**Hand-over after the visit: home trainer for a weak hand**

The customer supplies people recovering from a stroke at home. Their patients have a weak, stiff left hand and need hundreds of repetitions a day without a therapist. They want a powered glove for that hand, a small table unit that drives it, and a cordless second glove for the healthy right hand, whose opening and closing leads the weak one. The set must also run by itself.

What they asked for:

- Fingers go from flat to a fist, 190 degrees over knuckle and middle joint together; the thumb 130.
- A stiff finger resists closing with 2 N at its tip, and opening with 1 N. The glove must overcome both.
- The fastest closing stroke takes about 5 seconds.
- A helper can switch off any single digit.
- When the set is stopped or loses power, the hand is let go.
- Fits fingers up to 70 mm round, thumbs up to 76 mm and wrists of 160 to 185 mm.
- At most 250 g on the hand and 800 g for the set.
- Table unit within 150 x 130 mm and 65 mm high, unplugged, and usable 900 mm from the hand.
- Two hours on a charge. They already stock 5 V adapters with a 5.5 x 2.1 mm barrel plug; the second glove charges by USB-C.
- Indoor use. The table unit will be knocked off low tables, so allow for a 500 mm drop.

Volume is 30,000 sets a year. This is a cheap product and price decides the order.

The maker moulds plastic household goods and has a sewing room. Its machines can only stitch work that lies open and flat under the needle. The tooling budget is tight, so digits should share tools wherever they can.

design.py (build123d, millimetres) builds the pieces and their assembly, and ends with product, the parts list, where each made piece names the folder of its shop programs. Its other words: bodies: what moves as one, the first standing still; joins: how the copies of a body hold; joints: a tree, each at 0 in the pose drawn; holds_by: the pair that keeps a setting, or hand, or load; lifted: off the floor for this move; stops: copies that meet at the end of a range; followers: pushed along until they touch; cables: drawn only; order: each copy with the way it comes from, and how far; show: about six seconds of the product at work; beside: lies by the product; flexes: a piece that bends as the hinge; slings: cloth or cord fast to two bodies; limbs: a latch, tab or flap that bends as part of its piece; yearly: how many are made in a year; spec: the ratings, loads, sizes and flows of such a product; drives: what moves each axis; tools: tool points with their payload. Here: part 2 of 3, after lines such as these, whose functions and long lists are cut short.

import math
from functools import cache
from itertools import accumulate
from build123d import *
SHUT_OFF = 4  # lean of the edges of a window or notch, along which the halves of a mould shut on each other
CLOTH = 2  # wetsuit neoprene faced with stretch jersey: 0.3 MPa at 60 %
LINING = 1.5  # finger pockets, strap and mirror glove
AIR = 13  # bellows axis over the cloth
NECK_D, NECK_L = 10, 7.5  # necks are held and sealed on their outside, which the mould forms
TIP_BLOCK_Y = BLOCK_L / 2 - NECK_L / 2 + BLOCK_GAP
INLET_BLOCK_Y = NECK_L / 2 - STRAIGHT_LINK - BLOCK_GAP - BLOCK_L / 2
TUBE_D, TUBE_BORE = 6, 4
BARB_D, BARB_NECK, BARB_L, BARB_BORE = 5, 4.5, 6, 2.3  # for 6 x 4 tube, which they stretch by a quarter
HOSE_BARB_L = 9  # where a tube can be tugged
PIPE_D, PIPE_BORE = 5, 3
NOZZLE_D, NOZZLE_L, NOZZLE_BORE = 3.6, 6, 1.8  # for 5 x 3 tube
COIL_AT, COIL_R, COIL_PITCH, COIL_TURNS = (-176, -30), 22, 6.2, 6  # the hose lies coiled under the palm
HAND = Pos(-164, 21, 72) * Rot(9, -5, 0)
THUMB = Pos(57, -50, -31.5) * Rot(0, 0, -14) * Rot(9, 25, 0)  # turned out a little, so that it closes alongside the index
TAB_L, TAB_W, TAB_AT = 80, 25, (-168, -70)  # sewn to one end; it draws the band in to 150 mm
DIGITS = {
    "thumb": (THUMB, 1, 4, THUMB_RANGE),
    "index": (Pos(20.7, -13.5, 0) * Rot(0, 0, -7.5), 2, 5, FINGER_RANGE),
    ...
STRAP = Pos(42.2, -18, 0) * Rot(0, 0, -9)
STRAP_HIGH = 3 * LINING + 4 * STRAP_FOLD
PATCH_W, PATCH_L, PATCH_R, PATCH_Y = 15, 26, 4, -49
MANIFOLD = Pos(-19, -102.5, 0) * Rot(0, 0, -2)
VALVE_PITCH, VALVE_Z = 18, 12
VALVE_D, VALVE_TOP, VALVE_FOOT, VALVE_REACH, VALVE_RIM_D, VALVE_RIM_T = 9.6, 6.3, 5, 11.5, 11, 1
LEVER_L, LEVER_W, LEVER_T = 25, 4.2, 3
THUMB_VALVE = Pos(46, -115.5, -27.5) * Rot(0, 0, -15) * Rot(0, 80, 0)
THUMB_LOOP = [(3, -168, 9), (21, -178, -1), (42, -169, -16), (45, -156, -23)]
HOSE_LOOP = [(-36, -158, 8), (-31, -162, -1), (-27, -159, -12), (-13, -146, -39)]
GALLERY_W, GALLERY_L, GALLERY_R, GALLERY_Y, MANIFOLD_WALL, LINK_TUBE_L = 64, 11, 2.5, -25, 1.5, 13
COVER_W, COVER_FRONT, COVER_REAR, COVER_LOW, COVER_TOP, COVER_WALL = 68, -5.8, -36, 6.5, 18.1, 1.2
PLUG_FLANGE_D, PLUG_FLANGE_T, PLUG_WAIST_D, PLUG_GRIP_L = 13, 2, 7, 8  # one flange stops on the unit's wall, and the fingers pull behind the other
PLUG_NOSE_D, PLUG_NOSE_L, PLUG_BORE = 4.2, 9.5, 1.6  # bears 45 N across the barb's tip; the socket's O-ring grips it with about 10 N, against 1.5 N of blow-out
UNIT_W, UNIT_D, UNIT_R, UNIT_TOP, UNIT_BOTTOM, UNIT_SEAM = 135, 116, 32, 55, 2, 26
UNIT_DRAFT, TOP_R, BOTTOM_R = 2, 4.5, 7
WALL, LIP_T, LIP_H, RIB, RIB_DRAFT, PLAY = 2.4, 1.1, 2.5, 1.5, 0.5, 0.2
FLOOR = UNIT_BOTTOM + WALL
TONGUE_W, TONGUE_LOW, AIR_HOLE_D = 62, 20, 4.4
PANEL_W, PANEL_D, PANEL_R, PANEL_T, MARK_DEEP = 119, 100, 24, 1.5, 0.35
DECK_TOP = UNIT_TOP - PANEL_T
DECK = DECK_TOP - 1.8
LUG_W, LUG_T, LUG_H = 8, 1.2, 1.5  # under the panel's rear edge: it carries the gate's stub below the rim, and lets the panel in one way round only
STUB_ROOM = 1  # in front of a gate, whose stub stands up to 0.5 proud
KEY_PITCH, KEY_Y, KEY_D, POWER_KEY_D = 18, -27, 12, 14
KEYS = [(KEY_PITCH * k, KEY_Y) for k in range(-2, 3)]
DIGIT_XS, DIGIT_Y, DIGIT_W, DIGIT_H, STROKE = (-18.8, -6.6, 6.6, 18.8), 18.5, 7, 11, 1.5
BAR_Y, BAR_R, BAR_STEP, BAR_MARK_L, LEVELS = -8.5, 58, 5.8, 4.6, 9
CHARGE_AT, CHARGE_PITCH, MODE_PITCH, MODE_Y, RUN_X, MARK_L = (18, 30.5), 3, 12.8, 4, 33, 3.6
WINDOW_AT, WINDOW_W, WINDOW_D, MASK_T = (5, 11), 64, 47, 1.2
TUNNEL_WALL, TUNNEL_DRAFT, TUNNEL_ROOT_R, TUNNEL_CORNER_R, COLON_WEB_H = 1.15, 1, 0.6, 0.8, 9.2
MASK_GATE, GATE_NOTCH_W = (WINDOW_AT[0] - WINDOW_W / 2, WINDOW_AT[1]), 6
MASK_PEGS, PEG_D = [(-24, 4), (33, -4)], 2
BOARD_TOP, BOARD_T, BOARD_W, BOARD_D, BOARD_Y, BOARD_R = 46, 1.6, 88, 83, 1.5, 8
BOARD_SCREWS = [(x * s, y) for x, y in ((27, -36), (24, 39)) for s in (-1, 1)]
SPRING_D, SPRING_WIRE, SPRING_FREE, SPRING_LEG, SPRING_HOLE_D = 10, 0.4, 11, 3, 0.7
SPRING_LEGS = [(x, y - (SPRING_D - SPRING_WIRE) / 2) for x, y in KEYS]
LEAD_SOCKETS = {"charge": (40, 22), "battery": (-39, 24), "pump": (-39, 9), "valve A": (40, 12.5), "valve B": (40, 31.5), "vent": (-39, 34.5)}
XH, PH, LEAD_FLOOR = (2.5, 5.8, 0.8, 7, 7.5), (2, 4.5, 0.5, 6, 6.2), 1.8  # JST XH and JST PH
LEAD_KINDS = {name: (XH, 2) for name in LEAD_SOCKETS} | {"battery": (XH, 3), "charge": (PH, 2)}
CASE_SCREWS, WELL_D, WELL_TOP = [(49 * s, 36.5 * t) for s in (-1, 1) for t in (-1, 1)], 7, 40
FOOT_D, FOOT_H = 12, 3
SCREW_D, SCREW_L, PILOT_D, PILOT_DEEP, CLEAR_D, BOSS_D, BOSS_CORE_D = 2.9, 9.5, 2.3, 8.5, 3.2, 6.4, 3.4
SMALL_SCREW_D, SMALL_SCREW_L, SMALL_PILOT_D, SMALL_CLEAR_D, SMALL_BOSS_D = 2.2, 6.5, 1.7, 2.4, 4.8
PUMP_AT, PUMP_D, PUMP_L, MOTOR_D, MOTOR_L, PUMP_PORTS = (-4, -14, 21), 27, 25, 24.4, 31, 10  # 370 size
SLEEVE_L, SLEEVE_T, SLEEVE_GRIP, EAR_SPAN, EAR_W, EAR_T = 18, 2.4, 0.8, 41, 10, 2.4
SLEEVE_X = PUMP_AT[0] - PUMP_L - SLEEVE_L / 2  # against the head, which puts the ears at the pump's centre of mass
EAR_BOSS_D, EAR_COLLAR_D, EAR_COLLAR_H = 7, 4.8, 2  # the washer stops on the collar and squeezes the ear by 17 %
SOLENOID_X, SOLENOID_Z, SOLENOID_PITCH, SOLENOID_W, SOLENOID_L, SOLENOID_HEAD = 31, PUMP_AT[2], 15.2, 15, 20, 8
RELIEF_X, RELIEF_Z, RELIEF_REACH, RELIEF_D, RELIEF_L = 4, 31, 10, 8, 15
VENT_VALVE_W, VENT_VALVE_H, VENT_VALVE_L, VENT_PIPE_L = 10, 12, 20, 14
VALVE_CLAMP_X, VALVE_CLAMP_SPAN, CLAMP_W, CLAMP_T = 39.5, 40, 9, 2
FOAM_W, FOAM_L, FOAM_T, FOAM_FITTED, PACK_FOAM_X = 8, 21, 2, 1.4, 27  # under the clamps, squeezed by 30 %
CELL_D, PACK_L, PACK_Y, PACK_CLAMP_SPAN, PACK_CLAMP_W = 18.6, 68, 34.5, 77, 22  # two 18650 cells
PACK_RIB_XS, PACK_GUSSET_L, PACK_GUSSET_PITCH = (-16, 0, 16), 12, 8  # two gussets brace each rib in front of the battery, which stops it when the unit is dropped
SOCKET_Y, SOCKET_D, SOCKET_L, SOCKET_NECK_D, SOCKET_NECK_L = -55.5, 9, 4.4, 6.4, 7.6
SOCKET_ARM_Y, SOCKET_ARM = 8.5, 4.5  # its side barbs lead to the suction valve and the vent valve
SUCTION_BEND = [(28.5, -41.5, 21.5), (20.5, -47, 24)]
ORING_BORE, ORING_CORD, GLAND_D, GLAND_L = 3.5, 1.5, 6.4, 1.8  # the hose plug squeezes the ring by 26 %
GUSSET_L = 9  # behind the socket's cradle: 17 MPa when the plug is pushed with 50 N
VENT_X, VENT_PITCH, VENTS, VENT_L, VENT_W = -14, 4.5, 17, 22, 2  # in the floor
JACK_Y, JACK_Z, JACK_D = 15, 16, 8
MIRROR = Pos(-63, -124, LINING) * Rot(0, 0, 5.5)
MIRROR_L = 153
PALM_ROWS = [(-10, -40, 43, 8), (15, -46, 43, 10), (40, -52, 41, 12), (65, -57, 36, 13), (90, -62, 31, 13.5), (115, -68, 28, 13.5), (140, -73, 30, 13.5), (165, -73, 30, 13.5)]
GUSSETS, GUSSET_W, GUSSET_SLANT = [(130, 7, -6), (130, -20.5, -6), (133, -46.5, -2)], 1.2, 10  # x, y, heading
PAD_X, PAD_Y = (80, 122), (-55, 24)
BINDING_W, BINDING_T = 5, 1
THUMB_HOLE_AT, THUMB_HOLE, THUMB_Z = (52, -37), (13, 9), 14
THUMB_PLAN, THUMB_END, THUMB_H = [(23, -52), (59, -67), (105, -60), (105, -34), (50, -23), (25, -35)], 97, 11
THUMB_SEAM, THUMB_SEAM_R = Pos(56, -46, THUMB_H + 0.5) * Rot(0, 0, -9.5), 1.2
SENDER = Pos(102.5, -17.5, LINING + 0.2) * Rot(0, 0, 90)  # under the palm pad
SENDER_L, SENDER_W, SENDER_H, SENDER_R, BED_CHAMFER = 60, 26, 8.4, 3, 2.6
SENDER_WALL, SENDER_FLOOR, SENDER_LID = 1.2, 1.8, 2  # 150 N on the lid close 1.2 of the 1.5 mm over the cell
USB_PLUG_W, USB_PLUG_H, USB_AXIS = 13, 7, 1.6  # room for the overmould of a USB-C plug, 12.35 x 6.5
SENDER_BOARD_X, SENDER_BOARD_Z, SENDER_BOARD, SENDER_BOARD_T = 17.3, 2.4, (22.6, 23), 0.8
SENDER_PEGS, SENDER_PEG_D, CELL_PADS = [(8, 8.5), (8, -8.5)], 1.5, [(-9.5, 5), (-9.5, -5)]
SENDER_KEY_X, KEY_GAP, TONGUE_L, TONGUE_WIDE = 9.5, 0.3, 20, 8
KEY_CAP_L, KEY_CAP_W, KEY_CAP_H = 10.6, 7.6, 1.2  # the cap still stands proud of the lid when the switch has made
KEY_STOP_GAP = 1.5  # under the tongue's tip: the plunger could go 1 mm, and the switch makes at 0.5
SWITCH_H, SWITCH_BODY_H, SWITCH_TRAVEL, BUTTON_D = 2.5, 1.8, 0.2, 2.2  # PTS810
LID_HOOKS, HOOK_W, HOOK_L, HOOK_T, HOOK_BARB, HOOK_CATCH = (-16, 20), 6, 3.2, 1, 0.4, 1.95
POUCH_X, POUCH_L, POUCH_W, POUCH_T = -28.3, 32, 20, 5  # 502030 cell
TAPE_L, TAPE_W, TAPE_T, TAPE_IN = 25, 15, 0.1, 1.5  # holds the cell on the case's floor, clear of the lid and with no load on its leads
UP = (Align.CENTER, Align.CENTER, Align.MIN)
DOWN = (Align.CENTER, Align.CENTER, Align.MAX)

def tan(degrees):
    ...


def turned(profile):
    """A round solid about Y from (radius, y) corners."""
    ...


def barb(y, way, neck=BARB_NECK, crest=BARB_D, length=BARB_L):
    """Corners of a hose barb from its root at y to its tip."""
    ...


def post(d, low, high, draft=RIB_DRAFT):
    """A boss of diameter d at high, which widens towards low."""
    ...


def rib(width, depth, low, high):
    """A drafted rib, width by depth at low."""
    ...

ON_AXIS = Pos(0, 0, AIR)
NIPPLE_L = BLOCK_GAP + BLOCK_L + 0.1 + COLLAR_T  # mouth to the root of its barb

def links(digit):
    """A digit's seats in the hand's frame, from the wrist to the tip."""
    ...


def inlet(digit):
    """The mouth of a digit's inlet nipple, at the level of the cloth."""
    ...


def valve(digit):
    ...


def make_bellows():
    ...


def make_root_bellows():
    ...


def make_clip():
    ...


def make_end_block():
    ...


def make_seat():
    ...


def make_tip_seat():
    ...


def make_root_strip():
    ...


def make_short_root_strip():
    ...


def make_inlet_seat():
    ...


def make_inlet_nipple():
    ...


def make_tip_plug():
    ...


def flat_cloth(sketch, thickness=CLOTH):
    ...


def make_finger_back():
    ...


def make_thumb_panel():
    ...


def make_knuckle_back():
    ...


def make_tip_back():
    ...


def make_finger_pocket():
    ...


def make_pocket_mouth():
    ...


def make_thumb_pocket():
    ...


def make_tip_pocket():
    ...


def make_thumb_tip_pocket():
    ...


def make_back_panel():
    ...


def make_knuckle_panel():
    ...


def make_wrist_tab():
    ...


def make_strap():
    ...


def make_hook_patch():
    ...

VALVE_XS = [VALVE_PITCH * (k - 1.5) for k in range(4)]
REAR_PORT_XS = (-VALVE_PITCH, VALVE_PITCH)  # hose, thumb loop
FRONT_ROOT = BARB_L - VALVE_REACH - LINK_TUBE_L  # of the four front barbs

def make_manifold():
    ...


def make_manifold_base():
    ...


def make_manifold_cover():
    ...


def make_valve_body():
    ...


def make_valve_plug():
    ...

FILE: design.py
def make_valve_lever():
    with BuildPart() as lever:
        with BuildSketch(Plane.XY.offset(VALVE_TOP)) as plan:
            Circle(VALVE_D / 2)
            SlotOverall(LEVER_L, LEVER_W, rotation=90)
            fillet(plan.vertices().filter_by(lambda v: Vector(v).length < VALVE_D / 2 + 0.1 and abs(v.Y) > 1), 3)
        extrude(amount=LEVER_T)
        fillet(lever.edges().group_by(Axis.Z)[-1], 0.6)
        with BuildSketch(Plane.XY.offset(VALVE_TOP)):  # the lug that meets the ends of the body's notch
            with Locations(Rot(0, 0, 75)):
                Circle(VALVE_D / 2, arc_size=30, align=None)
        extrude(amount=-1.2)
        add(make_valve_plug(), mode=Mode.SUBTRACT)
    return lever.part


def tube(path, d=TUBE_D, bore=TUBE_BORE, frenet=False):
    with BuildPart() as length:
        with BuildSketch(Plane(path @ 0, z_dir=path % 0)):
            Circle(d / 2)
            Circle(bore / 2, mode=Mode.SUBTRACT)
        sweep(path=path, is_frenet=frenet)
    return length.part


def tube_path(start, end, *through, grip=BARB_L):
    """From one barb to another: start and end lie at the barbs' roots, with Y along the run. A short tube bends in two arcs, a long one runs through points."""
    first, last = (start * Pos(0, grip, 0)).position, (end * Pos(0, -grip, 0)).position
    out, home, chord = Plane(start).y_dir, Plane(end).y_dir, last - first
    with BuildLine() as path:
        Line(start.position, first)
        if through:
            points = [first, *map(Vector, through), last]
            add(Edge.make_spline(points, [out, home], parameters=[0, *accumulate((b - a).length for a, b in zip(points, points[1:]))], scale=False))
        else:
            along = chord.dot(out + home)
            arm = chord.length ** 2 / (along + math.sqrt(along ** 2 + 2 * (1 - out.dot(home)) * chord.length ** 2))
            turn = (first + last + (out - home) * arm) / 2
            TangentArc(first, turn, tangent=out)
            TangentArc(last, turn, tangent=-home)
        Line(last, end.position)
    return path.wire()


# No tube on the glove is bent tighter than R 13; 6 x 4 silicone folds at R 11.5.
def branch_tube(digit):
    return tube(tube_path(valve(digit) * Pos(0, VALVE_REACH - BARB_L, 0), inlet(digit) * ON_AXIS * Pos(0, -NIPPLE_L, 0)))


def make_link_tube():
    return tube(Edge.make_line((0, 0, 0), (0, LINK_TUBE_L, 0)))


def make_thumb_tube():
    return branch_tube("thumb")


def make_index_tube():
    return branch_tube("index")


def make_middle_tube():
    return branch_tube("middle")


def make_ring_tube():
    return branch_tube("ring")


def make_little_tube():
    return branch_tube("little")


def rear_port(k):
    return MANIFOLD * Pos(REAR_PORT_XS[k], COVER_REAR, VALVE_Z) * Rot(0, 0, 180)


def make_thumb_loop():
    return tube(tube_path(rear_port(1), THUMB_VALVE * Pos(0, BARB_L - VALVE_REACH, 0), *THUMB_LOOP, grip=HOSE_BARB_L))


HOSE_END = Pos(COIL_AT[0] + COIL_R, COIL_AT[1] + 17, TUBE_D / 2 + COIL_PITCH * COIL_TURNS + 2)


def make_hose():
    x, y = COIL_AT
    loop = [(HAND * Pos(*p)).position for p in HOSE_LOOP]
    under = [(x + 10, y - 68, 9), (x + 16, y - 45, 7.5), (x + COIL_R, y - 22, 5)]
    coil = [(x + COIL_R * math.cos(k * math.pi / 4), y + COIL_R * math.sin(k * math.pi / 4), TUBE_D / 2 + COIL_PITCH * k / 8) for k in range(8 * COIL_TURNS)]
    return tube(tube_path(HAND * rear_port(0), HOSE_END, *loop, *under, *coil, grip=HOSE_BARB_L), frenet=True)


def make_hose_plug():
    flange, waist, nose = PLUG_FLANGE_D / 2, PLUG_WAIST_D / 2, PLUG_NOSE_D / 2
    end, stop = PLUG_GRIP_L + PLUG_NOSE_L, PLUG_GRIP_L - PLUG_FLANGE_T
    grip = [(flange, 0.1), (flange, PLUG_FLANGE_T - 0.5), (waist, PLUG_FLANGE_T + 0.5), (waist, stop - 0.5), (flange - 1, stop + 0.5), (flange - 1, PLUG_GRIP_L)]
    seal = [(nose + 0.08, PLUG_GRIP_L), (nose, PLUG_GRIP_L + 2.5), (nose - 0.06, end - 0.8), (nose - 0.4, end)]
    bore = [(PLUG_BORE / 2 + 0.08, end), (PLUG_BORE / 2, stop), (PLUG_BORE / 2 + 0.2, stop), (BARB_BORE / 2, -HOSE_BARB_L)]
    return turned([*barb(0, -1, length=HOSE_BARB_L)[::-1], *grip, *seal, *bore])


# ======== Pump unit ========
def unit_plan(z, inset):
    with BuildSketch(Plane.XY.offset(z)) as plan:
        RectangleRounded(UNIT_W - 2 * inset, UNIT_D - 2 * inset, UNIT_R - inset)
    return plan.sketch


def upper_body(inset, top, low=TONGUE_LOW):
    with BuildPart() as body:
        extrude(unit_plan(low, inset - (UNIT_SEAM - low) * tan(UNIT_DRAFT)), amount=top - low, taper=UNIT_DRAFT)
        fillet(body.edges().group_by(Axis.Z)[-1], TOP_R - inset)
    return body.part


def lower_body(inset, bottom):
    with BuildPart() as body:
        extrude(unit_plan(UNIT_SEAM, inset), amount=bottom - UNIT_SEAM, taper=UNIT_DRAFT)
        fillet(body.edges().group_by(Axis.Z)[0], BOTTOM_R - inset)
    return body.part


def tongue(gap=0):
    """The part of the front wall where the upper shell reaches down, drawn out forwards."""
    half, low = TONGUE_W / 2 + gap, TONGUE_LOW - gap
    with BuildPart() as prism:
        with BuildSketch(Plane.XZ.offset(UNIT_D / 2 - WALL - 1)) as front:
            Polygon((half + 1.5, UNIT_SEAM + 3), (-half - 1.5, UNIT_SEAM + 3), (3 - half, low), (half - 3, low), align=None)
            fillet(front.vertices().group_by(Axis.Y)[0], 2)
        extrude(amount=UNIT_D / 2)
    return prism.part


VENT_VALVE_X, VENT_VALVE_Y = -SOCKET_ARM - VENT_PIPE_L - 1 - VENT_VALVE_L / 2, SOCKET_Y + SOCKET_ARM_Y


def make_upper_shell():
    with BuildPart() as shell:
        add(upper_body(0, UNIT_TOP))
        with BuildPart(mode=Mode.SUBTRACT):
            with Locations((0, 0, UNIT_SEAM)):
                Box(2 * UNIT_W, 2 * UNIT_W, UNIT_SEAM, align=DOWN)
            extrude(unit_plan(UNIT_SEAM, WALL - LIP_T - PLAY), amount=LIP_H + PLAY)  # rebate for the lip
            add(tongue(), mode=Mode.SUBTRACT)
        add(upper_body(WALL, DECK, TONGUE_LOW - 1), mode=Mode.SUBTRACT)
        with BuildSketch(Plane.XY.offset(DECK_TOP)):
            RectangleRounded(PANEL_W + 2 * PLAY, PANEL_D + 2 * PLAY, PANEL_R + PLAY)
        extrude(amount=PANEL_T, mode=Mode.SUBTRACT)
        with BuildSketch(Plane.XY.offset(DECK)):
            with Locations(WINDOW_AT):
                RectangleRounded(WINDOW_W + 0.4, WINDOW_D + 0.4, 2)
            with Locations(MASK_GATE):  # a notch clears the stub of the light mask's gate
                RectangleRounded(2 * STUB_ROOM, GATE_NOTCH_W, 0.5)
            with Locations(*KEYS):
                Circle(SPRING_D / 2 + 0.6)
            with Locations((0, (PANEL_D - LUG_T) / 2)):  # the slot for the panel's lug reaches under the rim
                RectangleRounded(LUG_W + 2 * STUB_ROOM, LUG_T + 2 * STUB_ROOM, 0.5)
        extrude(amount=DECK_TOP - DECK, mode=Mode.SUBTRACT)
        for spots, d, pilot, low in ((CASE_SCREWS, BOSS_D, PILOT_D, WELL_TOP), (BOARD_SCREWS, SMALL_BOSS_D, SMALL_PILOT_D, BOARD_TOP)):
            boss = post(d, DECK, low)
            with Locations(*spots):
                add(boss)
                add(post(pilot - 0.15, low, DECK + 0.3), mode=Mode.SUBTRACT)
            with Locations(*[(x, y, low) for x, y in spots]):
                Cone(pilot / 2 + 0.4, pilot / 2, 0.4, align=UP, mode=Mode.SUBTRACT)
        keeper = rib(RIB, SOCKET_L, DECK + 0.5, UNIT_SEAM + SOCKET_D / 2 + 0.1)  # holds the air socket down
        with Locations((0, SOCKET_Y + SOCKET_L / 2 - 0.7)):
            add(keeper)
        with Locations((VENT_VALVE_X, VENT_VALVE_Y)):  # and this one the vent valve
            add(rib(VENT_VALVE_L / 2, RIB - 0.1, DECK + 0.5, UNIT_SEAM + VENT_VALVE_H / 2 + 0.1))
        with Locations((0, -UNIT_D / 2, UNIT_SEAM)):
            Cylinder(AIR_HOLE_D / 2, 2 * WALL + 1, rotation=(90, 0, 0), mode=Mode.SUBTRACT)
    return shell.part


PACK_TOP = FLOOR + CELL_D
SOLENOID_TOP = SOLENOID_Z + SOLENOID_W / 2
SLEEVE_SCREWS = [(SLEEVE_X, PUMP_AT[1] + s * EAR_SPAN / 2) for s in (-1, 1)]
VALVE_SCREWS = [(VALVE_CLAMP_X, PUMP_AT[1] + s * VALVE_CLAMP_SPAN / 2) for s in (-1, 1)]
PACK_SCREWS = [(s * PACK_CLAMP_SPAN / 2, PACK_Y) for s in (-1, 1)]
EAR_UNDER, VALVE_CLAMP_Z, PACK_CLAMP_Z = PUMP_AT[2] - EAR_T / 2, SOLENOID_TOP + FOAM_FITTED, PACK_TOP + FOAM_FITTED
INNER_BOSSES = [(x, y, top) for spots, top in ((SLEEVE_SCREWS, EAR_UNDER), (VALVE_SCREWS, VALVE_CLAMP_Z), (PACK_SCREWS, PACK_CLAMP_Z)) for x, y in spots]
JACK = Pos(UNIT_W / 2 - (UNIT_SEAM - JACK_Z) * tan(UNIT_DRAFT), JACK_Y, JACK_Z) * Rot(0, 90 + UNIT_DRAFT, 0)


def make_lower_shell():
    root = FLOOR - 0.5
    frame_x = SOLENOID_X + SOLENOID_HEAD / 2
    cradle_y = SOCKET_Y + SOCKET_L + RIB / 2
    with BuildPart() as shell:
        add(lower_body(0, UNIT_BOTTOM))
        add(lower_body(WALL, FLOOR), mode=Mode.SUBTRACT)
        with BuildPart():
            extrude(unit_plan(UNIT_SEAM, WALL - LIP_T), amount=LIP_H)
            extrude(unit_plan(UNIT_SEAM, WALL), amount=LIP_H, mode=Mode.SUBTRACT)
        add(tongue(PLAY), mode=Mode.SUBTRACT)
        # screw wells, closed by the feet
        well, bore = post(WELL_D + 2.4, root, WELL_TOP), post(WELL_D - 0.6, UNIT_BOTTOM, WELL_TOP - WALL)
        with Locations(*CASE_SCREWS):
            add(well)
            add(bore, mode=Mode.SUBTRACT)
            Cylinder(CLEAR_D / 2, WELL_TOP, align=UP, mode=Mode.SUBTRACT)
            Cylinder(FOOT_D / 2 + 0.3, FOOT_H, align=UP, mode=Mode.SUBTRACT)
        # bosses for the pump sleeve and the two clamps, cored from below
        for x, y, top in INNER_BOSSES:
            with Locations((x, y)):
                add(post(EAR_BOSS_D if (x, y) in SLEEVE_SCREWS else BOSS_D - 0.6, root, top))
                add(post(PILOT_D - 0.1, top, top - PILOT_DEEP), mode=Mode.SUBTRACT)
                add(post(BOSS_CORE_D, UNIT_BOTTOM, top - PILOT_DEEP - RIB), mode=Mode.SUBTRACT)
            with Locations((x, y, top)):
                Cone(PILOT_D / 2, PILOT_D / 2 + 0.4, 0.4, align=DOWN, mode=Mode.SUBTRACT)
        with BuildSketch(Plane.XY.offset(EAR_UNDER)):
            with Locations(*SLEEVE_SCREWS):
                Circle(EAR_COLLAR_D / 2)
                Circle(PILOT_D / 2 + 0.4, mode=Mode.SUBTRACT)
        extrude(amount=EAR_COLLAR_H)
        # ribs that bed the solenoid valves and the battery
        span, bed = SOLENOID_PITCH + SOLENOID_W, SOLENOID_Z - SOLENOID_W / 2
        ribs = [((frame_x + x, PUMP_AT[1]), RIB, span - 1, bed) for x in (4, SOLENOID_L - 4)]
        ribs += [((frame_x + SOLENOID_L + RIB / 2 + 0.1, PUMP_AT[1]), RIB, span - 4, bed + 3), ((frame_x - RIB / 2 - 0.1, PUMP_AT[1]), RIB, span - 4, bed + 1.5)]
        ribs += [((frame_x + 18, PUMP_AT[1] + s * (span + RIB + 0.2) / 2), 3.5, RIB, bed + 4) for s in (-1, 1)]
        stop_y, stop_top = PACK_Y - CELL_D - RIB / 2 - 0.1, FLOOR + CELL_D / 2 + 1
        ribs += [((x, stop_y), 12, RIB, stop_top) for x in PACK_RIB_XS]
        ribs += [((x + s * PACK_GUSSET_PITCH / 2, stop_y - PACK_GUSSET_L / 2), RIB, PACK_GUSSET_L, stop_top) for x in PACK_RIB_XS for s in (-1, 1)]
        ribs += [((s * (PACK_L + RIB + 0.2) / 2, PACK_Y + t * 11), RIB, 8, FLOOR + 8) for s in (-1, 1) for t in (-1, 1)]
        # cradle of the air socket
        ribs += [((0, cradle_y), 14, RIB, UNIT_SEAM + 3)] + [((x, cradle_y + GUSSET_L / 2), RIB, GUSSET_L, UNIT_SEAM - 3) for x in (-5.8, 5.8)]
        # cradles of the vent valve, and its end stop
        vent_low = UNIT_SEAM - VENT_VALVE_H / 2
        ribs += [((VENT_VALVE_X + x, VENT_VALVE_Y), RIB, VENT_VALVE_W + 3.2, vent_low + 4) for x in (-5, 5)]
        ribs += [((VENT_VALVE_X - (VENT_VALVE_L + RIB) / 2, VENT_VALVE_Y), RIB, 5, vent_low + 2)]
        for spot, width, depth, top in ribs:
            wall = rib(width, depth, root, top)
            with Locations(spot):
                add(wall)
        rear_stop = rib(RIB, 2.8, root, stop_top)
        with BuildPart():  # the ribs behind the battery end within the rounded wall
            with Locations(*[(x, PACK_Y + CELL_D + 1.5) for x in PACK_RIB_XS]):
                add(rear_stop)
            add(lower_body(WALL / 2, root), mode=Mode.INTERSECT)
        with Locations((VENT_VALVE_X, VENT_VALVE_Y, vent_low)):
            Box(VENT_VALVE_L - 2, VENT_VALVE_W + 0.2, VENT_VALVE_H, align=UP, mode=Mode.SUBTRACT)
        with BuildSketch(Plane.XZ.offset(-cradle_y)):
            with Locations((0, UNIT_SEAM)):
                Circle(SOCKET_NECK_D / 2 + 0.05)
                Rectangle(SOCKET_NECK_D + 0.1, 5, align=(Align.CENTER, Align.MIN))
        extrude(amount=RIB, both=True, mode=Mode.SUBTRACT)
        with BuildSketch(Plane.XY.offset(UNIT_BOTTOM)):  # the motor cools, the valves breathe and the buzzer sounds through these slots
            with Locations((VENT_X, PUMP_AT[1])):
                with GridLocations(VENT_PITCH, 0, VENTS, 1):
                    SlotOverall(VENT_L, VENT_W, rotation=90)
        extrude(amount=WALL, mode=Mode.SUBTRACT)
        with Locations((UNIT_W / 2, JACK_Y, JACK_Z)):
            Cylinder(JACK_D / 2 + 0.2, 4 * WALL, rotation=(0, 90, 0), mode=Mode.SUBTRACT)
    return shell.part


MODE_MARKS, RUN_MARKS = [(MODE_PITCH * k, MODE_Y, 0, 5) for k in (-1, 0, 1)], [(RUN_X, DIGIT_Y + v, 90, MARK_L) for v in (4, -4)]


def lights():
    """Every lit window of the display: (x, y, heading, length)."""
    w, h = DIGIT_W / 2, DIGIT_H / 2
    seven = [(0, h, 0, 5), (w, h / 2, 90, 4.2), (w, -h / 2, 90, 4.2), (0, -h, 0, 5), (-w, -h / 2, 90, 4.2), (-w, h / 2, 90, 4.2), (0, 0, 0, 5)]
    digits = [(x + u, DIGIT_Y + v, turn, length) for x in DIGIT_XS for u, v, turn, length in seven]
    colon = [(0, DIGIT_Y + v, 90, 2.6) for v in (2.2, -2.2)]
    turns = [BAR_STEP * (k - (LEVELS - 1) / 2) for k in range(LEVELS)]
    bar = [(BAR_R * math.sin(math.radians(a)), BAR_Y + BAR_R * (1 - math.cos(math.radians(a))), a, BAR_MARK_L) for a in turns]
    battery = [(CHARGE_AT[0] + CHARGE_PITCH * k, CHARGE_AT[1], 90, MARK_L) for k in (-1, 0, 1)]
    return digits + colon + bar + battery + MODE_MARKS + RUN_MARKS


def light_windows(grow=0):
    with BuildSketch() as windows:
        for x, y, turn, length in lights():
            with Locations((x, y)):
                SlotOverall(length + 2 * grow, STROKE + 2 * grow, rotation=turn)
    return windows.sketch


def make_panel():
    with BuildPart() as panel:
        with BuildSketch():
            RectangleRounded(PANEL_W, PANEL_D, PANEL_R)
        extrude(amount=PANEL_T)
        with BuildSketch():
            with Locations((0, (PANEL_D - LUG_T) / 2)):
                Rectangle(LUG_W, LUG_T)
        extrude(amount=-LUG_H)
        with BuildSketch(Plane.XY.offset(PANEL_T)):  # the display's windows, and the rings that a finger finds the keys by
            add(light_windows())
            for x, y in KEYS:
                with Locations((x, y)):
                    Circle((KEY_D if x else POWER_KEY_D) / 2)
                    Circle((KEY_D if x else POWER_KEY_D) / 2 - 1, mode=Mode.SUBTRACT)
        extrude(amount=-MARK_DEEP, mode=Mode.SUBTRACT)
    return panel.part


MASK_H = DECK_TOP - BOARD_TOP - PLAY


def tunnel_plan():
    """The walls round the lamps. Each digit, the level bar and the battery marks have one block of tunnels; a web between the middle digits carries the colon."""
    wide, sweep = STROKE + 2 * TUNNEL_WALL, BAR_STEP * (LEVELS - 1) + math.degrees((BAR_MARK_L - STROKE) / BAR_R)
    with BuildSketch() as plan:
        with Locations(*[(x, DIGIT_Y) for x in DIGIT_XS]):
            RectangleRounded(DIGIT_W + wide, DIGIT_H + wide, DIGIT_W / 2)
            with GridLocations(0, DIGIT_H / 2, 1, 2):
                RectangleRounded(DIGIT_W - wide, DIGIT_H / 2 - wide, TUNNEL_CORNER_R, mode=Mode.SUBTRACT)
        with Locations((0, DIGIT_Y)):
            Rectangle(2 * DIGIT_XS[2] - DIGIT_W, COLON_WEB_H)
        fillet(plan.vertices().filter_by(lambda v: abs(v.X) < wide / 2 and abs(abs(v.Y - DIGIT_Y) - COLON_WEB_H / 2) < 0.01), TUNNEL_CORNER_R)
        SlotArc(CenterArc((0, BAR_Y + BAR_R), BAR_R, -90 - sweep / 2, sweep, mode=Mode.PRIVATE), wide)
        with Locations(CHARGE_AT):
            RectangleRounded(2 * CHARGE_PITCH + wide, MARK_L + 2 * TUNNEL_WALL, wide / 2)
        for x, y, turn, length in MODE_MARKS + RUN_MARKS:
            with Locations((x, y)):
                SlotOverall(length + 2 * TUNNEL_WALL, wide, rotation=turn)
    return plan.sketch


def make_light_mask():
    under = MASK_H - MASK_T
    peg, tunnels = post(PEG_D + 1.4, under, 0), Pos(0, 0, under) * tunnel_plan()
    with BuildPart() as mask:
        with BuildSketch(Plane.XY.offset(MASK_H)):
            with Locations(WINDOW_AT):
                RectangleRounded(WINDOW_W, WINDOW_D, 2)
        extrude(amount=-MASK_T)
        extrude(tunnels, amount=under, dir=(0, 0, -1), taper=TUNNEL_DRAFT)
        with Locations(*MASK_PEGS):
            add(peg)
            Cylinder(PEG_D / 2 - 0.1, BOARD_T, align=DOWN)
        underside = mask.faces().filter_by_position(Axis.Z, under - 0.01, under + 0.01)
        fillet(underside.edges() - underside.sort_by(SortBy.AREA)[-1].outer_wire().edges(), TUNNEL_ROOT_R)
        extrude(light_windows(0.1), amount=MASK_H, taper=RIB_DRAFT, mode=Mode.SUBTRACT)
    return mask.part


def make_control_board():
    with BuildPart() as board:
        with BuildSketch():
            with Locations((0, BOARD_Y)):
                RectangleRounded(BOARD_W, BOARD_D, BOARD_R)
            with Locations(*BOARD_SCREWS):
                Circle(SMALL_CLEAR_D / 2, mode=Mode.SUBTRACT)
            with Locations(*MASK_PEGS):
                Circle(PEG_D / 2, mode=Mode.SUBTRACT)
            with Locations(*SPRING_LEGS):
                Circle(SPRING_HOLE_D / 2, mode=Mode.SUBTRACT)
        extrude(amount=BOARD_T)
    return board.part


def make_touch_spring():
    with BuildPart() as spring:
        with BuildSketch():
            Circle(SPRING_D / 2)
            Circle(SPRING_D / 2 - SPRING_WIRE, mode=Mode.SUBTRACT)
        extrude(amount=DECK_TOP - BOARD_TOP)
        with Locations((0, (SPRING_WIRE - SPRING_D) / 2, SPRING_WIRE)):  # the last coil ends in a leg that is soldered through the board
            Cylinder(SPRING_WIRE / 2 - 0.01, SPRING_LEG, align=DOWN)
    return spring.part

def lead_socket(name):
    (pitch, deep, wall, high, _), ways = LEAD_KINDS[name]
    with BuildPart() as socket:
        Box(deep, pitch * ways + 0.9 + 2 * wall, high, align=DOWN)
        with Locations((0, 0, -LEAD_FLOOR)):
            Box(deep - 2 * wall, pitch * ways + 0.9, high, align=DOWN, mode=Mode.SUBTRACT)
            Box(deep, 1.2, high, align=(Align.MIN, Align.CENTER, Align.MAX), mode=Mode.SUBTRACT)  # keyway
    return socket.part


def lead_plug(name):
    (pitch, deep, wall, _, high), ways = LEAD_KINDS[name]
    with BuildPart() as plug:
        with Locations((0, 0, -LEAD_FLOOR)):
            Box(deep - 2 * wall + 0.04, pitch * ways + 0.94, high, align=DOWN)
            Box(deep / 2 - 0.1, 1, high, align=(Align.MIN, Align.CENTER, Align.MAX))
    return plug.part


def make_lead_socket():
    return lead_socket("pump")


def make_lead_plug():
    return lead_plug("pump")


def make_battery_socket():
    return lead_socket("battery")


def make_battery_plug():
    return lead_plug("battery")


def make_charge_socket():
    return lead_socket("charge")


def make_charge_plug():
    return lead_plug("charge")


def nozzle(root, way=1):
    """A barbed nozzle for 5 x 3 tube, along Y from the origin."""
    corners = barb(way * root, way, NOZZLE_D - 0.5, NOZZLE_D, NOZZLE_L)
    return turned([(0, 0), (PIPE_D / 2, 0), (PIPE_D / 2, way * root), *corners, (0, corners[-1][1])])


def make_pump_head():
    port = nozzle(1)
    with BuildPart() as head:
        add(turned([(0, 0), (PUMP_D / 2 - 1, 0), (PUMP_D / 2, -1), (PUMP_D / 2, -PUMP_L), (0, -PUMP_L)]))
        with Locations(*[(s * PUMP_PORTS / 2, 0, 0) for s in (-1, 1)]):
            add(port)
            Cylinder(NOZZLE_BORE / 2, 3 * NOZZLE_L, rotation=(90, 0, 0), mode=Mode.SUBTRACT)
        with BuildSketch(Plane.XZ):  # the screws through the valve plate and the diaphragm
            with PolarLocations(PUMP_D / 2 - 3, 4, 45):
                Circle(1.6)
        extrude(amount=-1.2)
    return head.part


MOTOR_TAGS = [(s * 8, -PUMP_L - MOTOR_L - 1, 4) for s in (-1, 1)]


def make_pump_motor():
    back = -PUMP_L - MOTOR_L
    with BuildPart() as motor:
        add(turned([(0, -PUMP_L), (MOTOR_D / 2, -PUMP_L), (MOTOR_D / 2, back + 0.8), (MOTOR_D / 2 - 0.8, back), (3.2, back), (3.2, back - 1.5), (0, back - 1.5)]))
        with Locations(*MOTOR_TAGS):
            Box(0.4, 2.4, 2)
    return motor.part


def make_pump_sleeve():
    with BuildPart() as sleeve:
        Cylinder(MOTOR_D / 2 - SLEEVE_GRIP + SLEEVE_T, SLEEVE_L, rotation=(0, 90, 0))
        with BuildSketch():
            SlotCenterToCenter(EAR_SPAN, EAR_W, rotation=90)
            with Locations((0, EAR_SPAN / 2), (0, -EAR_SPAN / 2)):
                Circle(EAR_COLLAR_D / 2, mode=Mode.SUBTRACT)
        extrude(amount=EAR_T / 2, both=True)
        Cylinder(MOTOR_D / 2 - SLEEVE_GRIP, SLEEVE_L, rotation=(0, 90, 0), mode=Mode.SUBTRACT)
    return sleeve.part


SOLENOID_SIDE = SOLENOID_W / 2 - 1.5  # axis to the root of the side nozzle


def make_solenoid_valve():
    """The pump's port, which is the common one, at +Y, the glove's at +X, and the room's at -Y."""
    back = -SOLENOID_HEAD / 2 - SOLENOID_L
    common, side = nozzle(SOLENOID_HEAD / 2 + 0.5), nozzle(SOLENOID_SIDE)
    with BuildPart() as solenoid:
        with Locations((0, back + SOLENOID_L / 2, 0)):
            Box(SOLENOID_W, SOLENOID_L, SOLENOID_W)
            Box(SOLENOID_W, SOLENOID_L - 2.4, SOLENOID_W - 2.4, mode=Mode.SUBTRACT)
            Cylinder(SOLENOID_W / 2 - 1.5, SOLENOID_L, rotation=(90, 0, 0))  # the coil in its steel frame
        Cylinder(5.5, SOLENOID_HEAD, rotation=(90, 0, 0))
        add(common)
        add(side, rotation=(0, 0, -90))
        with Locations((0, back - 2, 0)):
            Cylinder(1.5, 4, rotation=(90, 0, 0))
        Cylinder(NOZZLE_BORE / 2, 2 * SOLENOID_W, rotation=(-90, 0, 0), align=UP, mode=Mode.SUBTRACT)
        Cylinder(NOZZLE_BORE / 2, 2 * SOLENOID_W, rotation=(0, 90, 0), align=UP, mode=Mode.SUBTRACT)
        with Locations((0, back, 0)):
            Cylinder(NOZZLE_BORE / 2, 8, rotation=(90, 0, 0), mode=Mode.SUBTRACT)
    return solenoid.part


def clamp_bar(span, width):
    with BuildPart() as bar:
        with BuildSketch():
            RectangleRounded(span + 8, width, 3.5)
        extrude(amount=CLAMP_T, taper=1)
        stiffener = rib(span - 7, 1.3, CLAMP_T, CLAMP_T + 2.5)
        with Locations(*[(0, s * (width / 2 - 1.4)) for s in (-1, 1)]):
            add(stiffener)
        with Locations((span / 2, 0), (-span / 2, 0)):
            Hole(CLEAR_D / 2)
    return bar.part


def make_valve_clamp():
    return clamp_bar(VALVE_CLAMP_SPAN, CLAMP_W)


def make_battery_clamp():
    return clamp_bar(PACK_CLAMP_SPAN, PACK_CLAMP_W)


def make_clamp_pad():
    with BuildPart() as pad:
        with BuildSketch():
            RectangleRounded(FOAM_W, FOAM_L, 1)
        extrude(amount=-FOAM_T)
    return pad.part


def make_battery():
    with BuildPart() as pack:
        with BuildSketch(Plane.YZ):
            SlotOverall(2 * CELL_D, CELL_D)  # two cells in their shrink sleeve
        extrude(amount=PACK_L / 2, both=True)
    return pack.part


def make_relief_valve():
    """The air runs through along Y; the poppet, its spring and the vent are at +X."""
    leg = nozzle(RELIEF_REACH - NOZZLE_L)
    with BuildPart() as relief:
        with Locations((-RELIEF_D / 2, 0, 0)):
            Cylinder(RELIEF_D / 2 - 0.2, RELIEF_L, rotation=(0, 90, 0), align=UP)
        for turn in (0, 180):
            add(leg, rotation=(0, 0, turn))
        Cylinder(NOZZLE_BORE / 2, 3 * RELIEF_REACH, rotation=(90, 0, 0), mode=Mode.SUBTRACT)
        with Locations((RELIEF_L - RELIEF_D / 2, 0, 0)):
            Cylinder(NOZZLE_BORE / 2, 6, rotation=(0, 90, 0), mode=Mode.SUBTRACT)
    return relief.part


def make_vent_valve():
    """The glove's port at +Y, the room's at -Y."""
    with BuildPart() as vent:
        Box(VENT_VALVE_W, VENT_VALVE_L, VENT_VALVE_H)
        Box(VENT_VALVE_W, VENT_VALVE_L - 2.4, VENT_VALVE_H - 2.4, mode=Mode.SUBTRACT)
        Cylinder(VENT_VALVE_W / 2 - 0.5, VENT_VALVE_L, rotation=(90, 0, 0))  # the coil in its steel frame
        add(nozzle(VENT_VALVE_L / 2 + 1))
        with Locations((0, VENT_VALVE_L / 2 + 1, 0), (0, -VENT_VALVE_L / 2 - 1, 0)):
            Cylinder(NOZZLE_BORE / 2, 2 * NOZZLE_L, rotation=(90, 0, 0), mode=Mode.SUBTRACT)
    return vent.part


SOCKET_ROOT = SOCKET_L + SOCKET_NECK_L  # of its rear barb


def socket_barb(root):
    return barb(root, 1, NOZZLE_D - 0.3, NOZZLE_D + 0.2, NOZZLE_L)


def socket_bores(past=0):
    """The bore along the air socket, and those of its arms at +X and -X."""
    floor, tip, arm_tip, bore = SOCKET_ROOT - 1.5, SOCKET_ROOT + NOZZLE_L, SOCKET_ARM + NOZZLE_L + past, PLUG_NOSE_D / 2 + 0.05
    main = turned([(0, -past), (GLAND_D / 2, -past), (GLAND_D / 2, GLAND_L), (bore + 0.08, GLAND_L), (bore, floor), (NOZZLE_BORE / 2 + 0.1, floor), (NOZZLE_BORE / 2, tip), (0, tip)])
    arm = turned([(0, 1), (NOZZLE_BORE / 2 - 0.08, 1), (NOZZLE_BORE / 2 + past / 120, arm_tip), (0, arm_tip)])
    return [main, *[Pos(0, SOCKET_ARM_Y) * Rot(0, 0, turn) * arm for turn in (-90, 90)]]


def make_air_socket():
    body = [(SOCKET_D / 2, 0), (SOCKET_D / 2 - 0.05, SOCKET_L), (SOCKET_NECK_D / 2, SOCKET_L), (SOCKET_NECK_D / 2 - 0.06, SOCKET_ROOT)]
    arm = turned([(0, 0), (PIPE_D / 2 - 0.2, 0), (PIPE_D / 2 - 0.2, SOCKET_ARM), *socket_barb(SOCKET_ARM), (0, SOCKET_ARM + NOZZLE_L)])
    with BuildPart() as socket:
        add(turned([(0, 0), *body, *socket_barb(SOCKET_ROOT), (0, SOCKET_ROOT + NOZZLE_L)]))
        with Locations(*[Pos(0, SOCKET_ARM_Y) * Rot(0, 0, turn) for turn in (-90, 90)]):
            add(arm)
        for bore in socket_bores():
            add(bore, mode=Mode.SUBTRACT)
    return socket.part


def make_o_ring():
    with BuildPart() as ring:
        Torus((ORING_BORE + ORING_CORD) / 2, ORING_CORD / 2)
    return ring.part


PUMP = Pos(*PUMP_AT) * Rot(0, 0, -90)
SOLENOIDS = [Pos(SOLENOID_X, PUMP_AT[1] + s * SOLENOID_PITCH / 2, SOLENOID_Z) * Rot(90 - 90 * s, 0, 0) * Rot(0, 0, 90) for s in (1, -1)]
SIDE_PORTS = [Pos(SOLENOID_X, PUMP_AT[1], SOLENOID_Z) * Rot(0, 0, turn) * Pos(0, SOLENOID_PITCH / 2 + SOLENOID_SIDE, 0) for turn in (0, 180)]
RELIEF = Pos(RELIEF_X, SIDE_PORTS[0].position.Y + NOZZLE_L - RELIEF_REACH, RELIEF_Z)
AIR_SOCKET = Pos(0, SOCKET_Y, UNIT_SEAM)
SOCKET_ACROSS = AIR_SOCKET * Pos(0, SOCKET_ARM_Y, 0) * Rot(0, 0, 90)
VENT_VALVE = Pos(VENT_VALVE_X, VENT_VALVE_Y, UNIT_SEAM) * Rot(0, 0, -90)


# No pipe is bent tighter than R 12; 5 x 3 silicone folds at R 8.5 under the vacuum.
def make_pump_pipe():
    run = SOLENOID_X - SOLENOID_HEAD / 2 - 0.5 - PUMP_AT[0] - 1
    return tube(tube_path(Location(), Pos((PUMP_PORTS - SOLENOID_PITCH) / 2, run, 0)), PIPE_D, PIPE_BORE)


def make_valve_pipe():
    return tube(tube_path(SIDE_PORTS[0], RELIEF * Pos(0, RELIEF_REACH - NOZZLE_L, 0) * Rot(0, 0, 180)), PIPE_D, PIPE_BORE)


def make_suction_pipe():
    return tube(tube_path(SIDE_PORTS[1], SOCKET_ACROSS * Pos(0, -SOCKET_ARM, 0), *SUCTION_BEND), PIPE_D, PIPE_BORE)


def make_socket_pipe():
    start, end = RELIEF * Rot(0, 0, 180) * Pos(0, RELIEF_REACH - NOZZLE_L, 0), AIR_SOCKET * Pos(0, SOCKET_ROOT, 0) * Rot(0, 0, 180)
    return tube(tube_path(start, end), PIPE_D, PIPE_BORE)


def make_vent_pipe():
    return tube(Edge.make_line((0, 0, 0), (0, VENT_PIPE_L, 0)), PIPE_D, PIPE_BORE)


def pan_screw(d, length, head, high):
    with BuildPart() as screw:
        with BuildSketch(Plane.XZ) as half:
            Polygon((0, high), (0, -length), (0.3, -length), (d / 2, 0.8 * d - length), (d / 2, 0), (head / 2, 0), (head / 2, high), align=None)
            fillet(half.vertices().sort_by_distance((head, high))[0], 0.4 * high)
        revolve(axis=Axis.Z)
        with Locations((0, 0, high)):
            for turn in (0, 90):
                Box(head / 2, 0.2 * d, high / 2, rotation=(0, 0, turn), align=DOWN, mode=Mode.SUBTRACT)
    return screw.part


def make_screw():
    return pan_screw(SCREW_D, SCREW_L, 5.5, 2.4)


def make_board_screw():
    return pan_screw(SMALL_SCREW_D, SMALL_SCREW_L, 4.2, 1.8)


def make_washer():
    with BuildPart() as washer:
        Cylinder(3.5, 0.5, align=UP)
        Hole(CLEAR_D / 2)
    return washer.part


def make_foot():
    with BuildPart() as foot:
        Cone(0.42 * FOOT_D, FOOT_D / 2, FOOT_H, align=DOWN)
    return foot.part


def make_charge_jack():
    with BuildPart() as jack:
        Cylinder(5, 2, align=UP)
        Cylinder(JACK_D / 2, 8, align=DOWN)
        Cylinder(3.25, 13, align=DOWN)
        with BuildSketch(Plane.XY.offset(2)):  # for a 5.5 x 2.1 barrel plug
            Circle(2.85)
            Circle(1, mode=Mode.SUBTRACT)
        extrude(amount=-10, mode=Mode.SUBTRACT)
    return jack.part


def make_jack_nut():
    with BuildPart() as nut:
        with BuildSketch():
            RegularPolygon(6.5, 6, major_radius=False, rotation=30)
            Circle(JACK_D / 2, mode=Mode.SUBTRACT)
        extrude(amount=4)
    return nut.part


# ======== Mirror glove ========
@cache
def pillow(inset):
    """The glove's body as it lies, the same above and below z = 0."""
    sections = []
    for x, y0, y1, high in PALM_ROWS:
        turns = [math.radians(15 * k - 90) for k in range(24)]
        full = lambda v: math.copysign(abs(round(v, 9)) ** (2 / 3), v)
        points = [Vector(x, (y0 + y1) / 2 + ((y1 - y0) / 2 - inset) * full(math.cos(t)), (high - inset) * full(math.sin(t))) for t in turns]
        sections.append(Wire([Edge.make_spline(points, periodic=True, parameters=list(range(25)))]))
    return Solid.make_loft(sections)


def palm_shape(inset):
    """The outside of the palm, or with inset the pad that it is stretched over."""
    slant = inset / math.cos(math.radians(GUSSET_SLANT))
    with BuildPart() as shape:
        add(pillow(inset))
        with BuildSketch(Plane.XY.offset(2)):
            with Locations(THUMB_HOLE_AT):
                Ellipse(*(half + LINING - inset for half in THUMB_HOLE))
        extrude(amount=THUMB_Z + 2)
        for x, y, heading in GUSSETS:
            with BuildSketch(Plane.XY.offset(-1 - inset)):
                with Locations(Location((x + GUSSET_W / 2, y), heading) * Pos(25, 0)):
                    SlotCenterToCenter(50, GUSSET_W + 2 * slant - 2 * (1 + inset) * tan(GUSSET_SLANT))
            extrude(amount=THUMB_Z + 4, taper=-GUSSET_SLANT, mode=Mode.SUBTRACT)
        with BuildSketch(Plane(SENDER).offset(-inset)) as bed:  # the sender's bed; the pad over it is left open towards the cuff
            grow = inset * tan(45 - GUSSET_SLANT / 2)
            RectangleRounded(SENDER_L + 2 * grow, SENDER_W + 2 * grow, SENDER_R + grow)
            Rectangle(SENDER_L, USB_PLUG_W + 2 * grow, align=(Align.MIN, Align.CENTER))  # only the charging plug passes this channel
            chamfer(bed.vertices().sort_by_distance((SENDER_L / 2, 0))[:2], BED_CHAMFER - grow * (2 - math.sqrt(2)))
        extrude(amount=THUMB_Z, taper=-GUSSET_SLANT, mode=Mode.SUBTRACT)
    return shape.part


def between(x, y, z):
    """A box by its three spans."""
    return Solid.make_box(x[1] - x[0], y[1] - y[0], z[1] - z[0], Plane(origin=(x[0], y[0], z[0])))


ACROSS = (-100, 100)


def make_mirror_palm():
    with BuildPart() as palm:
        add(palm_shape(0))
        add(between((0, MIRROR_L), ACROSS, (0, THUMB_Z)), mode=Mode.INTERSECT)
        add(palm_shape(LINING), mode=Mode.SUBTRACT)
    return palm.part


def make_mirror_back():
    with BuildPart() as filled:
        add(palm_shape(0))
        add(between((0, MIRROR_L), ACROSS, (0, 1)), mode=Mode.INTERSECT)
    with BuildSketch() as cut:
        add(Face(filled.faces().sort_by(Axis.Z)[0].outer_wire()))
    return flat_cloth(cut.sketch, LINING)


def laid_on_palm(thickness, x, y):
    with BuildPart() as layer:
        add(pillow(-thickness))
        add(between(x, y, (0, 2 * THUMB_Z)), mode=Mode.INTERSECT)
        add(pillow(0), mode=Mode.SUBTRACT)
    return layer.part


def make_palm_pad():
    return laid_on_palm(LINING, PAD_X, PAD_Y)


def make_cuff_binding():
    return laid_on_palm(BINDING_T, (0, BINDING_W), ACROSS)


def thumb_plan(inset=0):
    with BuildSketch() as plan:
        Polygon(*THUMB_PLAN, align=None)
        fillet(plan.vertices().filter_by(lambda v: v.X < THUMB_END), 12)
        if inset:
            offset(amount=-inset, kind=Kind.INTERSECTION)
    return plan.sketch


def thumb_shape(inset, below=0):
    with BuildPart() as shape:
        extrude(Pos(0, 0, -below) * thumb_plan(inset), amount=THUMB_H - inset + below)
        fillet(shape.edges().group_by(Axis.Z)[-1].sort_by(Axis.X)[:-1], THUMB_H - 0.8 - inset)
        with Locations(THUMB_SEAM):
            Cylinder(THUMB_SEAM_R + inset, THUMB_END, rotation=(0, 90, 0), mode=Mode.SUBTRACT)
    return shape.part


def make_mirror_thumb():
    with BuildPart() as hood:
        add(thumb_shape(0))
        add(thumb_shape(LINING, 1), mode=Mode.SUBTRACT)
        split(bisect_by=Plane.YZ.offset(THUMB_END), keep=Keep.BOTTOM)
    return hood.part


def make_thumb_gusset():
    with BuildSketch() as cut:
        add(thumb_plan())
        split(bisect_by=Plane.YZ.offset(THUMB_END), keep=Keep.BOTTOM)
        with Locations(THUMB_HOLE_AT):
            Ellipse(*THUMB_HOLE, mode=Mode.SUBTRACT)
    return flat_cloth(cut.sketch, LINING)


SENDER_BOARD_TOP = SENDER_BOARD_Z + SENDER_BOARD_T
CELL_WALL_X = POUCH_X + POUCH_L + 0.2 + SENDER_WALL / 2
TONGUE_ROOT = CELL_WALL_X - SENDER_WALL / 2 + TONGUE_L  # the tongue lies over the board, and its tip over the cell's end wall
KEY_SWING = round(math.degrees((KEY_GAP + SWITCH_TRAVEL) / (TONGUE_ROOT - SENDER_KEY_X + 1)), 2)
HOOK_FACE = SENDER_W / 2 - SENDER_WALL - 0.05


def sender_body(inset):
    with BuildPart() as body:
        with BuildSketch(Plane.XY.offset(SENDER_H)):
            RectangleRounded(SENDER_L - 2 * inset, SENDER_W - 2 * inset, SENDER_R - inset)
        extrude(amount=inset * SENDER_FLOOR / SENDER_WALL - SENDER_H, taper=0.5)
    return body.part


def usb_notch(reach=3):
    """The opening for a USB-C plug."""
    with BuildPart() as notch:
        with BuildSketch(Plane.YZ.offset(SENDER_L / 2 - SENDER_WALL - 0.5)):
            with Locations((0, SENDER_BOARD_TOP + USB_AXIS - USB_PLUG_H / 2)):
                Trapezoid(USB_PLUG_W, SENDER_H, 90 + SHUT_OFF, align=(Align.CENTER, Align.MIN))
        extrude(amount=reach)
    return notch.part


def hook_windows(side, reach=1):
    """The windows in one long wall that the lid's hooks catch in."""
    with BuildPart() as windows:
        with BuildSketch(Plane.XZ.offset(-side * (SENDER_W / 2 - SENDER_WALL - 0.3))):
            with Locations(*[(x, SENDER_H - HOOK_CATCH + 0.05) for x in LID_HOOKS]):
                Rectangle(HOOK_W + 0.6, 1.6, align=(Align.CENTER, Align.MAX))
        extrude(amount=-side * (SENDER_WALL + reach))
    return windows.part


def make_sender_case():
    with BuildPart() as case:
        add(sender_body(0))
        add(sender_body(SENDER_WALL), mode=Mode.SUBTRACT)
        add([usb_notch(), hook_windows(1), hook_windows(-1)], mode=Mode.SUBTRACT)
        stop, bearer = rib(SENDER_WALL, 6, SENDER_FLOOR, SENDER_H - KEY_STOP_GAP), rib(SENDER_WALL, 5.6, SENDER_FLOOR, SENDER_H)
        with Locations((CELL_WALL_X, 0)):  # the cell's end wall: its middle stops the key, and its sides bear the lid
            add(stop)
            with Locations(*[(0, side * (SENDER_W / 2 - 3.4)) for side in (-1, 1)]):
                add(bearer)
        with Locations(*[(SENDER_BOARD_X + x, y, SENDER_FLOOR) for x, y in SENDER_PEGS]):
            Cylinder(1.5, SENDER_BOARD_Z - SENDER_FLOOR, align=UP)
            Cylinder(SENDER_PEG_D / 2 - 0.1, SENDER_BOARD_TOP - SENDER_FLOOR, align=UP)
        with Locations((SENDER_KEY_X, 0, SENDER_FLOOR)):  # bears the board under the switch
            Box(SENDER_WALL, 20, SENDER_BOARD_Z - SENDER_FLOOR, align=UP)
    return case.part


def make_sender_lid():
    with BuildPart() as lid:
        with BuildSketch():
            RectangleRounded(SENDER_L, SENDER_W, SENDER_R)
            with Locations((TONGUE_ROOT, 0)):  # a slot frees the tongue that the fist presses
                Rectangle(TONGUE_L + 1.2, TONGUE_WIDE + 2.4, align=(Align.MAX, Align.CENTER), mode=Mode.SUBTRACT)
                Rectangle(TONGUE_L, TONGUE_WIDE, align=(Align.MAX, Align.CENTER))
            with Locations(*[(x, side * SENDER_W / 2) for x in LID_HOOKS for side in (-1, 1)]):
                Rectangle(HOOK_W, 2 * (SENDER_W / 2 - HOOK_FACE), mode=Mode.SUBTRACT)
        extrude(amount=SENDER_LID)
        with BuildSketch(Plane.XY.offset(SENDER_LID)):
            with Locations((SENDER_KEY_X, 0)):
                RectangleRounded(KEY_CAP_L, KEY_CAP_W, 2)
        extrude(amount=KEY_CAP_H, taper=2)
        with Locations((SENDER_KEY_X, 0, 0)):
            Cylinder(1, SENDER_H - SENDER_BOARD_TOP - SWITCH_H - KEY_GAP, align=DOWN)
        with Locations(*[(SENDER_BOARD_X + x, y) for x, y in SENDER_PEGS]):  # hold the board on its pegs
            add(post(2.4, 0, SENDER_BOARD_TOP - SENDER_H))
        hook = [(0, 0), (-HOOK_T, 0), (-HOOK_T, -HOOK_L), (-0.1, -HOOK_L), (HOOK_BARB, 1 - HOOK_L), (HOOK_BARB, -HOOK_CATCH), (0, -HOOK_CATCH)]
        for x in LID_HOOKS:
            with BuildSketch(Plane.YZ.offset(x)):
                for side in (-1, 1):
                    Polygon(*[(side * (HOOK_FACE + y), z) for y, z in hook][::side], align=None)
            extrude(amount=HOOK_W / 2, both=True)
    return lid.part


def make_sender_board():
    with BuildPart() as board:
        with BuildSketch():
            RectangleRounded(*SENDER_BOARD, 2)
            with Locations(*SENDER_PEGS):
                Circle(SENDER_PEG_D / 2, mode=Mode.SUBTRACT)
        extrude(amount=SENDER_BOARD_T)
    return board.part


def make_palm_switch():
    with BuildPart() as switch:
        Box(3.2, 4.2, SWITCH_BODY_H, align=UP)
        with Locations((0, 0, SWITCH_BODY_H)):
            Hole(BUTTON_D / 2 + 0.02, depth=0.8 + SWITCH_TRAVEL)
    return switch.part


def make_switch_button():
    with BuildPart() as button:
        with Locations((0, 0, SWITCH_H)):
            Cylinder(BUTTON_D / 2, SWITCH_H - SWITCH_BODY_H + 0.8, align=DOWN)
    return button.part


def make_pouch_cell():
    with BuildPart() as cell:
        Box(POUCH_L - 4, POUCH_W, POUCH_T, align=(Align.MIN, Align.CENTER, Align.MIN))
        fillet(cell.edges().filter_by(Axis.X), 1.5)
        with Locations((0, 0, 0.5)):
            Box(POUCH_L, POUCH_W - 3, POUCH_T - 1, align=(Align.MIN, Align.CENTER, Align.MIN))  # protection board under tape
    return cell.part


def make_cell_tape():
    with BuildPart() as tape:
        with BuildSketch():
            Rectangle(TAPE_L, TAPE_W, align=(Align.MIN, Align.CENTER))
        extrude(amount=TAPE_T)
    return tape.part


# ======== Where the copies sit ========
LINKS = {(digit, k): HAND * frame for digit in DIGITS for k, frame in enumerate(links(digit))}
ROOTS = [(digit, k) for digit, k in LINKS if k < DIGITS[digit][1]]  # on the back of the hand
BENDING = [link for link in LINKS if link not in ROOTS]
FIRSTS = [(digit, DIGITS[digit][1]) for digit in DIGITS]
TIPS = [(digit, len(links(digit)) - 1) for digit in DIGITS]
CLIPPED = [link for link in LINKS if link not in TIPS]
KNUCKLES = [(digit, DIGITS[digit][1] + k) for digit in ("ring", "little") for k in range(3)]
BACKS = [link for link in BENDING if link not in TIPS + KNUCKLES]
POCKETS = [link for link in BENDING if link not in TIPS + FIRSTS]
THUMB_POCKETS = [link for link in POCKETS if link[0] == "thumb"]
MOUTHS = [(digit, k + 1) for digit, k in FIRSTS[1:]]
FINGER_POCKETS = [link for link in POCKETS if link not in THUMB_POCKETS + MOUTHS]
SEATS = [link for link in BENDING if link not in TIPS]
LONG_ROOTS, SHORT_ROOTS = ([(digit, seats - 1) for digit in DIGITS if DIGITS[digit][1] == seats] for seats in (2, 1))
INLET_BLOCKS = [LINKS[digit, 0] * Pos(0, INLET_BLOCK_Y, 0) for digit in DIGITS]
TIP_BLOCKS = [LINKS[tip] * Pos(0, TIP_BLOCK_Y, 0) * Rot(0, 0, 180) for tip in TIPS]
BOARD_UNDER = BOARD_TOP - BOARD_T
LOADS = [name for name in LEAD_SOCKETS if name not in ("battery", "charge")]
SOCKET_PLACES = {name: Pos(x, y, BOARD_UNDER) * Rot(0, 0, 180 * (x < 0)) for name, (x, y) in LEAD_SOCKETS.items()}
PUMP_PIPES = [PUMP * Rot(0, turn, 0) * Pos(-PUMP_PORTS / 2, 1, 0) for turn in (0, 180)]
EAR_TOP = EAR_UNDER + EAR_COLLAR_H
IN_SENDER = MIRROR * SENDER

if __name__ == "__main__":
    bellows, root_bellows, clip, block = make_bellows(), make_root_bellows(), make_clip(), make_end_block()
    seat, tip_seat, inlet_seat, long_root, short_root = make_seat(), make_tip_seat(), make_inlet_seat(), make_root_strip(), make_short_root_strip()
    nipple, tip_plug, valve_body, valve_plug, lever = make_inlet_nipple(), make_tip_plug(), make_valve_body(), make_valve_plug(), make_valve_lever()
    finger_back, knuckle_back, tip_back, pocket, tip_pocket = make_finger_back(), make_knuckle_back(), make_tip_back(), make_finger_pocket(), make_tip_pocket()
    screw, board_screw, washer, foot, spring = make_screw(), make_board_screw(), make_washer(), make_foot(), make_touch_spring()
    solenoid, pump_pipe, socket, plug = make_solenoid_valve(), make_pump_pipe(), make_lead_socket(), make_lead_plug()
    link_tube, clamp_pad, mouth, thumb_pocket = make_link_tube(), make_clamp_pad(), make_pocket_mouth(), make_thumb_pocket()
    assembly = Compound(children=[
        HAND * make_back_panel(),  # Back panel-1
        HAND * make_knuckle_panel(),  # Knuckle panel-1
        HAND * THUMB * make_thumb_panel(),  # Thumb panel-1
        Pos(*TAB_AT, CLOTH) * make_wrist_tab(),  # Wrist tab-1
        HAND * STRAP * make_strap(),  # Strap-1
        HAND * STRAP * Pos(0, PATCH_Y, STRAP_HIGH - LINING) * make_hook_patch(),  # Hook patch-1
        *[LINKS[link] * Rot(0, 0, 180 * (link[0] == "ring")) * knuckle_back for link in KNUCKLES],  # Knuckle back
        *[LINKS[link] * finger_back for link in BACKS],  # Finger back
        *[LINKS[link] * tip_back for link in TIPS],  # Tip back
        *[LINKS[link] * mouth for link in MOUTHS],  # Pocket mouth
        *[LINKS[link] * pocket for link in FINGER_POCKETS],  # Finger pocket
        *[LINKS[link] * tip_pocket for link in TIPS[1:]],  # Tip pocket
        *[LINKS[link] * thumb_pocket for link in THUMB_POCKETS],  # Thumb pocket
        LINKS[TIPS[0]] * make_thumb_tip_pocket(),  # Thumb tip pocket-1
        *[LINKS[link] * long_root for link in LONG_ROOTS],  # Root strip
        *[LINKS[link] * short_root for link in SHORT_ROOTS],  # Short root strip
        *[LINKS[link] * seat for link in SEATS],  # Seat
        *[LINKS[link] * clip for link in CLIPPED],  # Clip
        *[LINKS[link] * ON_AXIS * root_bellows for link in ROOTS],  # Root bellows
        *[LINKS[link] * ON_AXIS * bellows for link in BENDING],  # Bellows
        *[place * inlet_seat for place in INLET_BLOCKS],  # Inlet seat
        *[LINKS[tip] * tip_seat for tip in TIPS],  # Tip seat
        *[place * block for place in INLET_BLOCKS + TIP_BLOCKS],  # End block
        *[HAND * inlet(digit) * ON_AXIS * nipple for digit in DIGITS],  # Inlet nipple
        *[LINKS[tip] * Pos(0, -NECK_L / 2, AIR) * Rot(0, 0, 180) * tip_plug for tip in TIPS],  # Tip plug
        HAND * MANIFOLD * make_manifold(),  # Manifold-1
        HAND * MANIFOLD * make_manifold_base(),  # Manifold base-1
        HAND * MANIFOLD * make_manifold_cover(),  # Manifold cover-1
        *[HAND * valve(digit) * valve_body for digit in DIGITS],  # Valve body
        *[HAND * valve(digit) * valve_plug for digit in DIGITS],  # Valve plug
        *[HAND * valve(digit) * lever for digit in DIGITS],  # Valve lever
        *[HAND * MANIFOLD * Pos(x, FRONT_ROOT, VALVE_Z) * link_tube for x in reversed(VALVE_XS)],  # Link tube
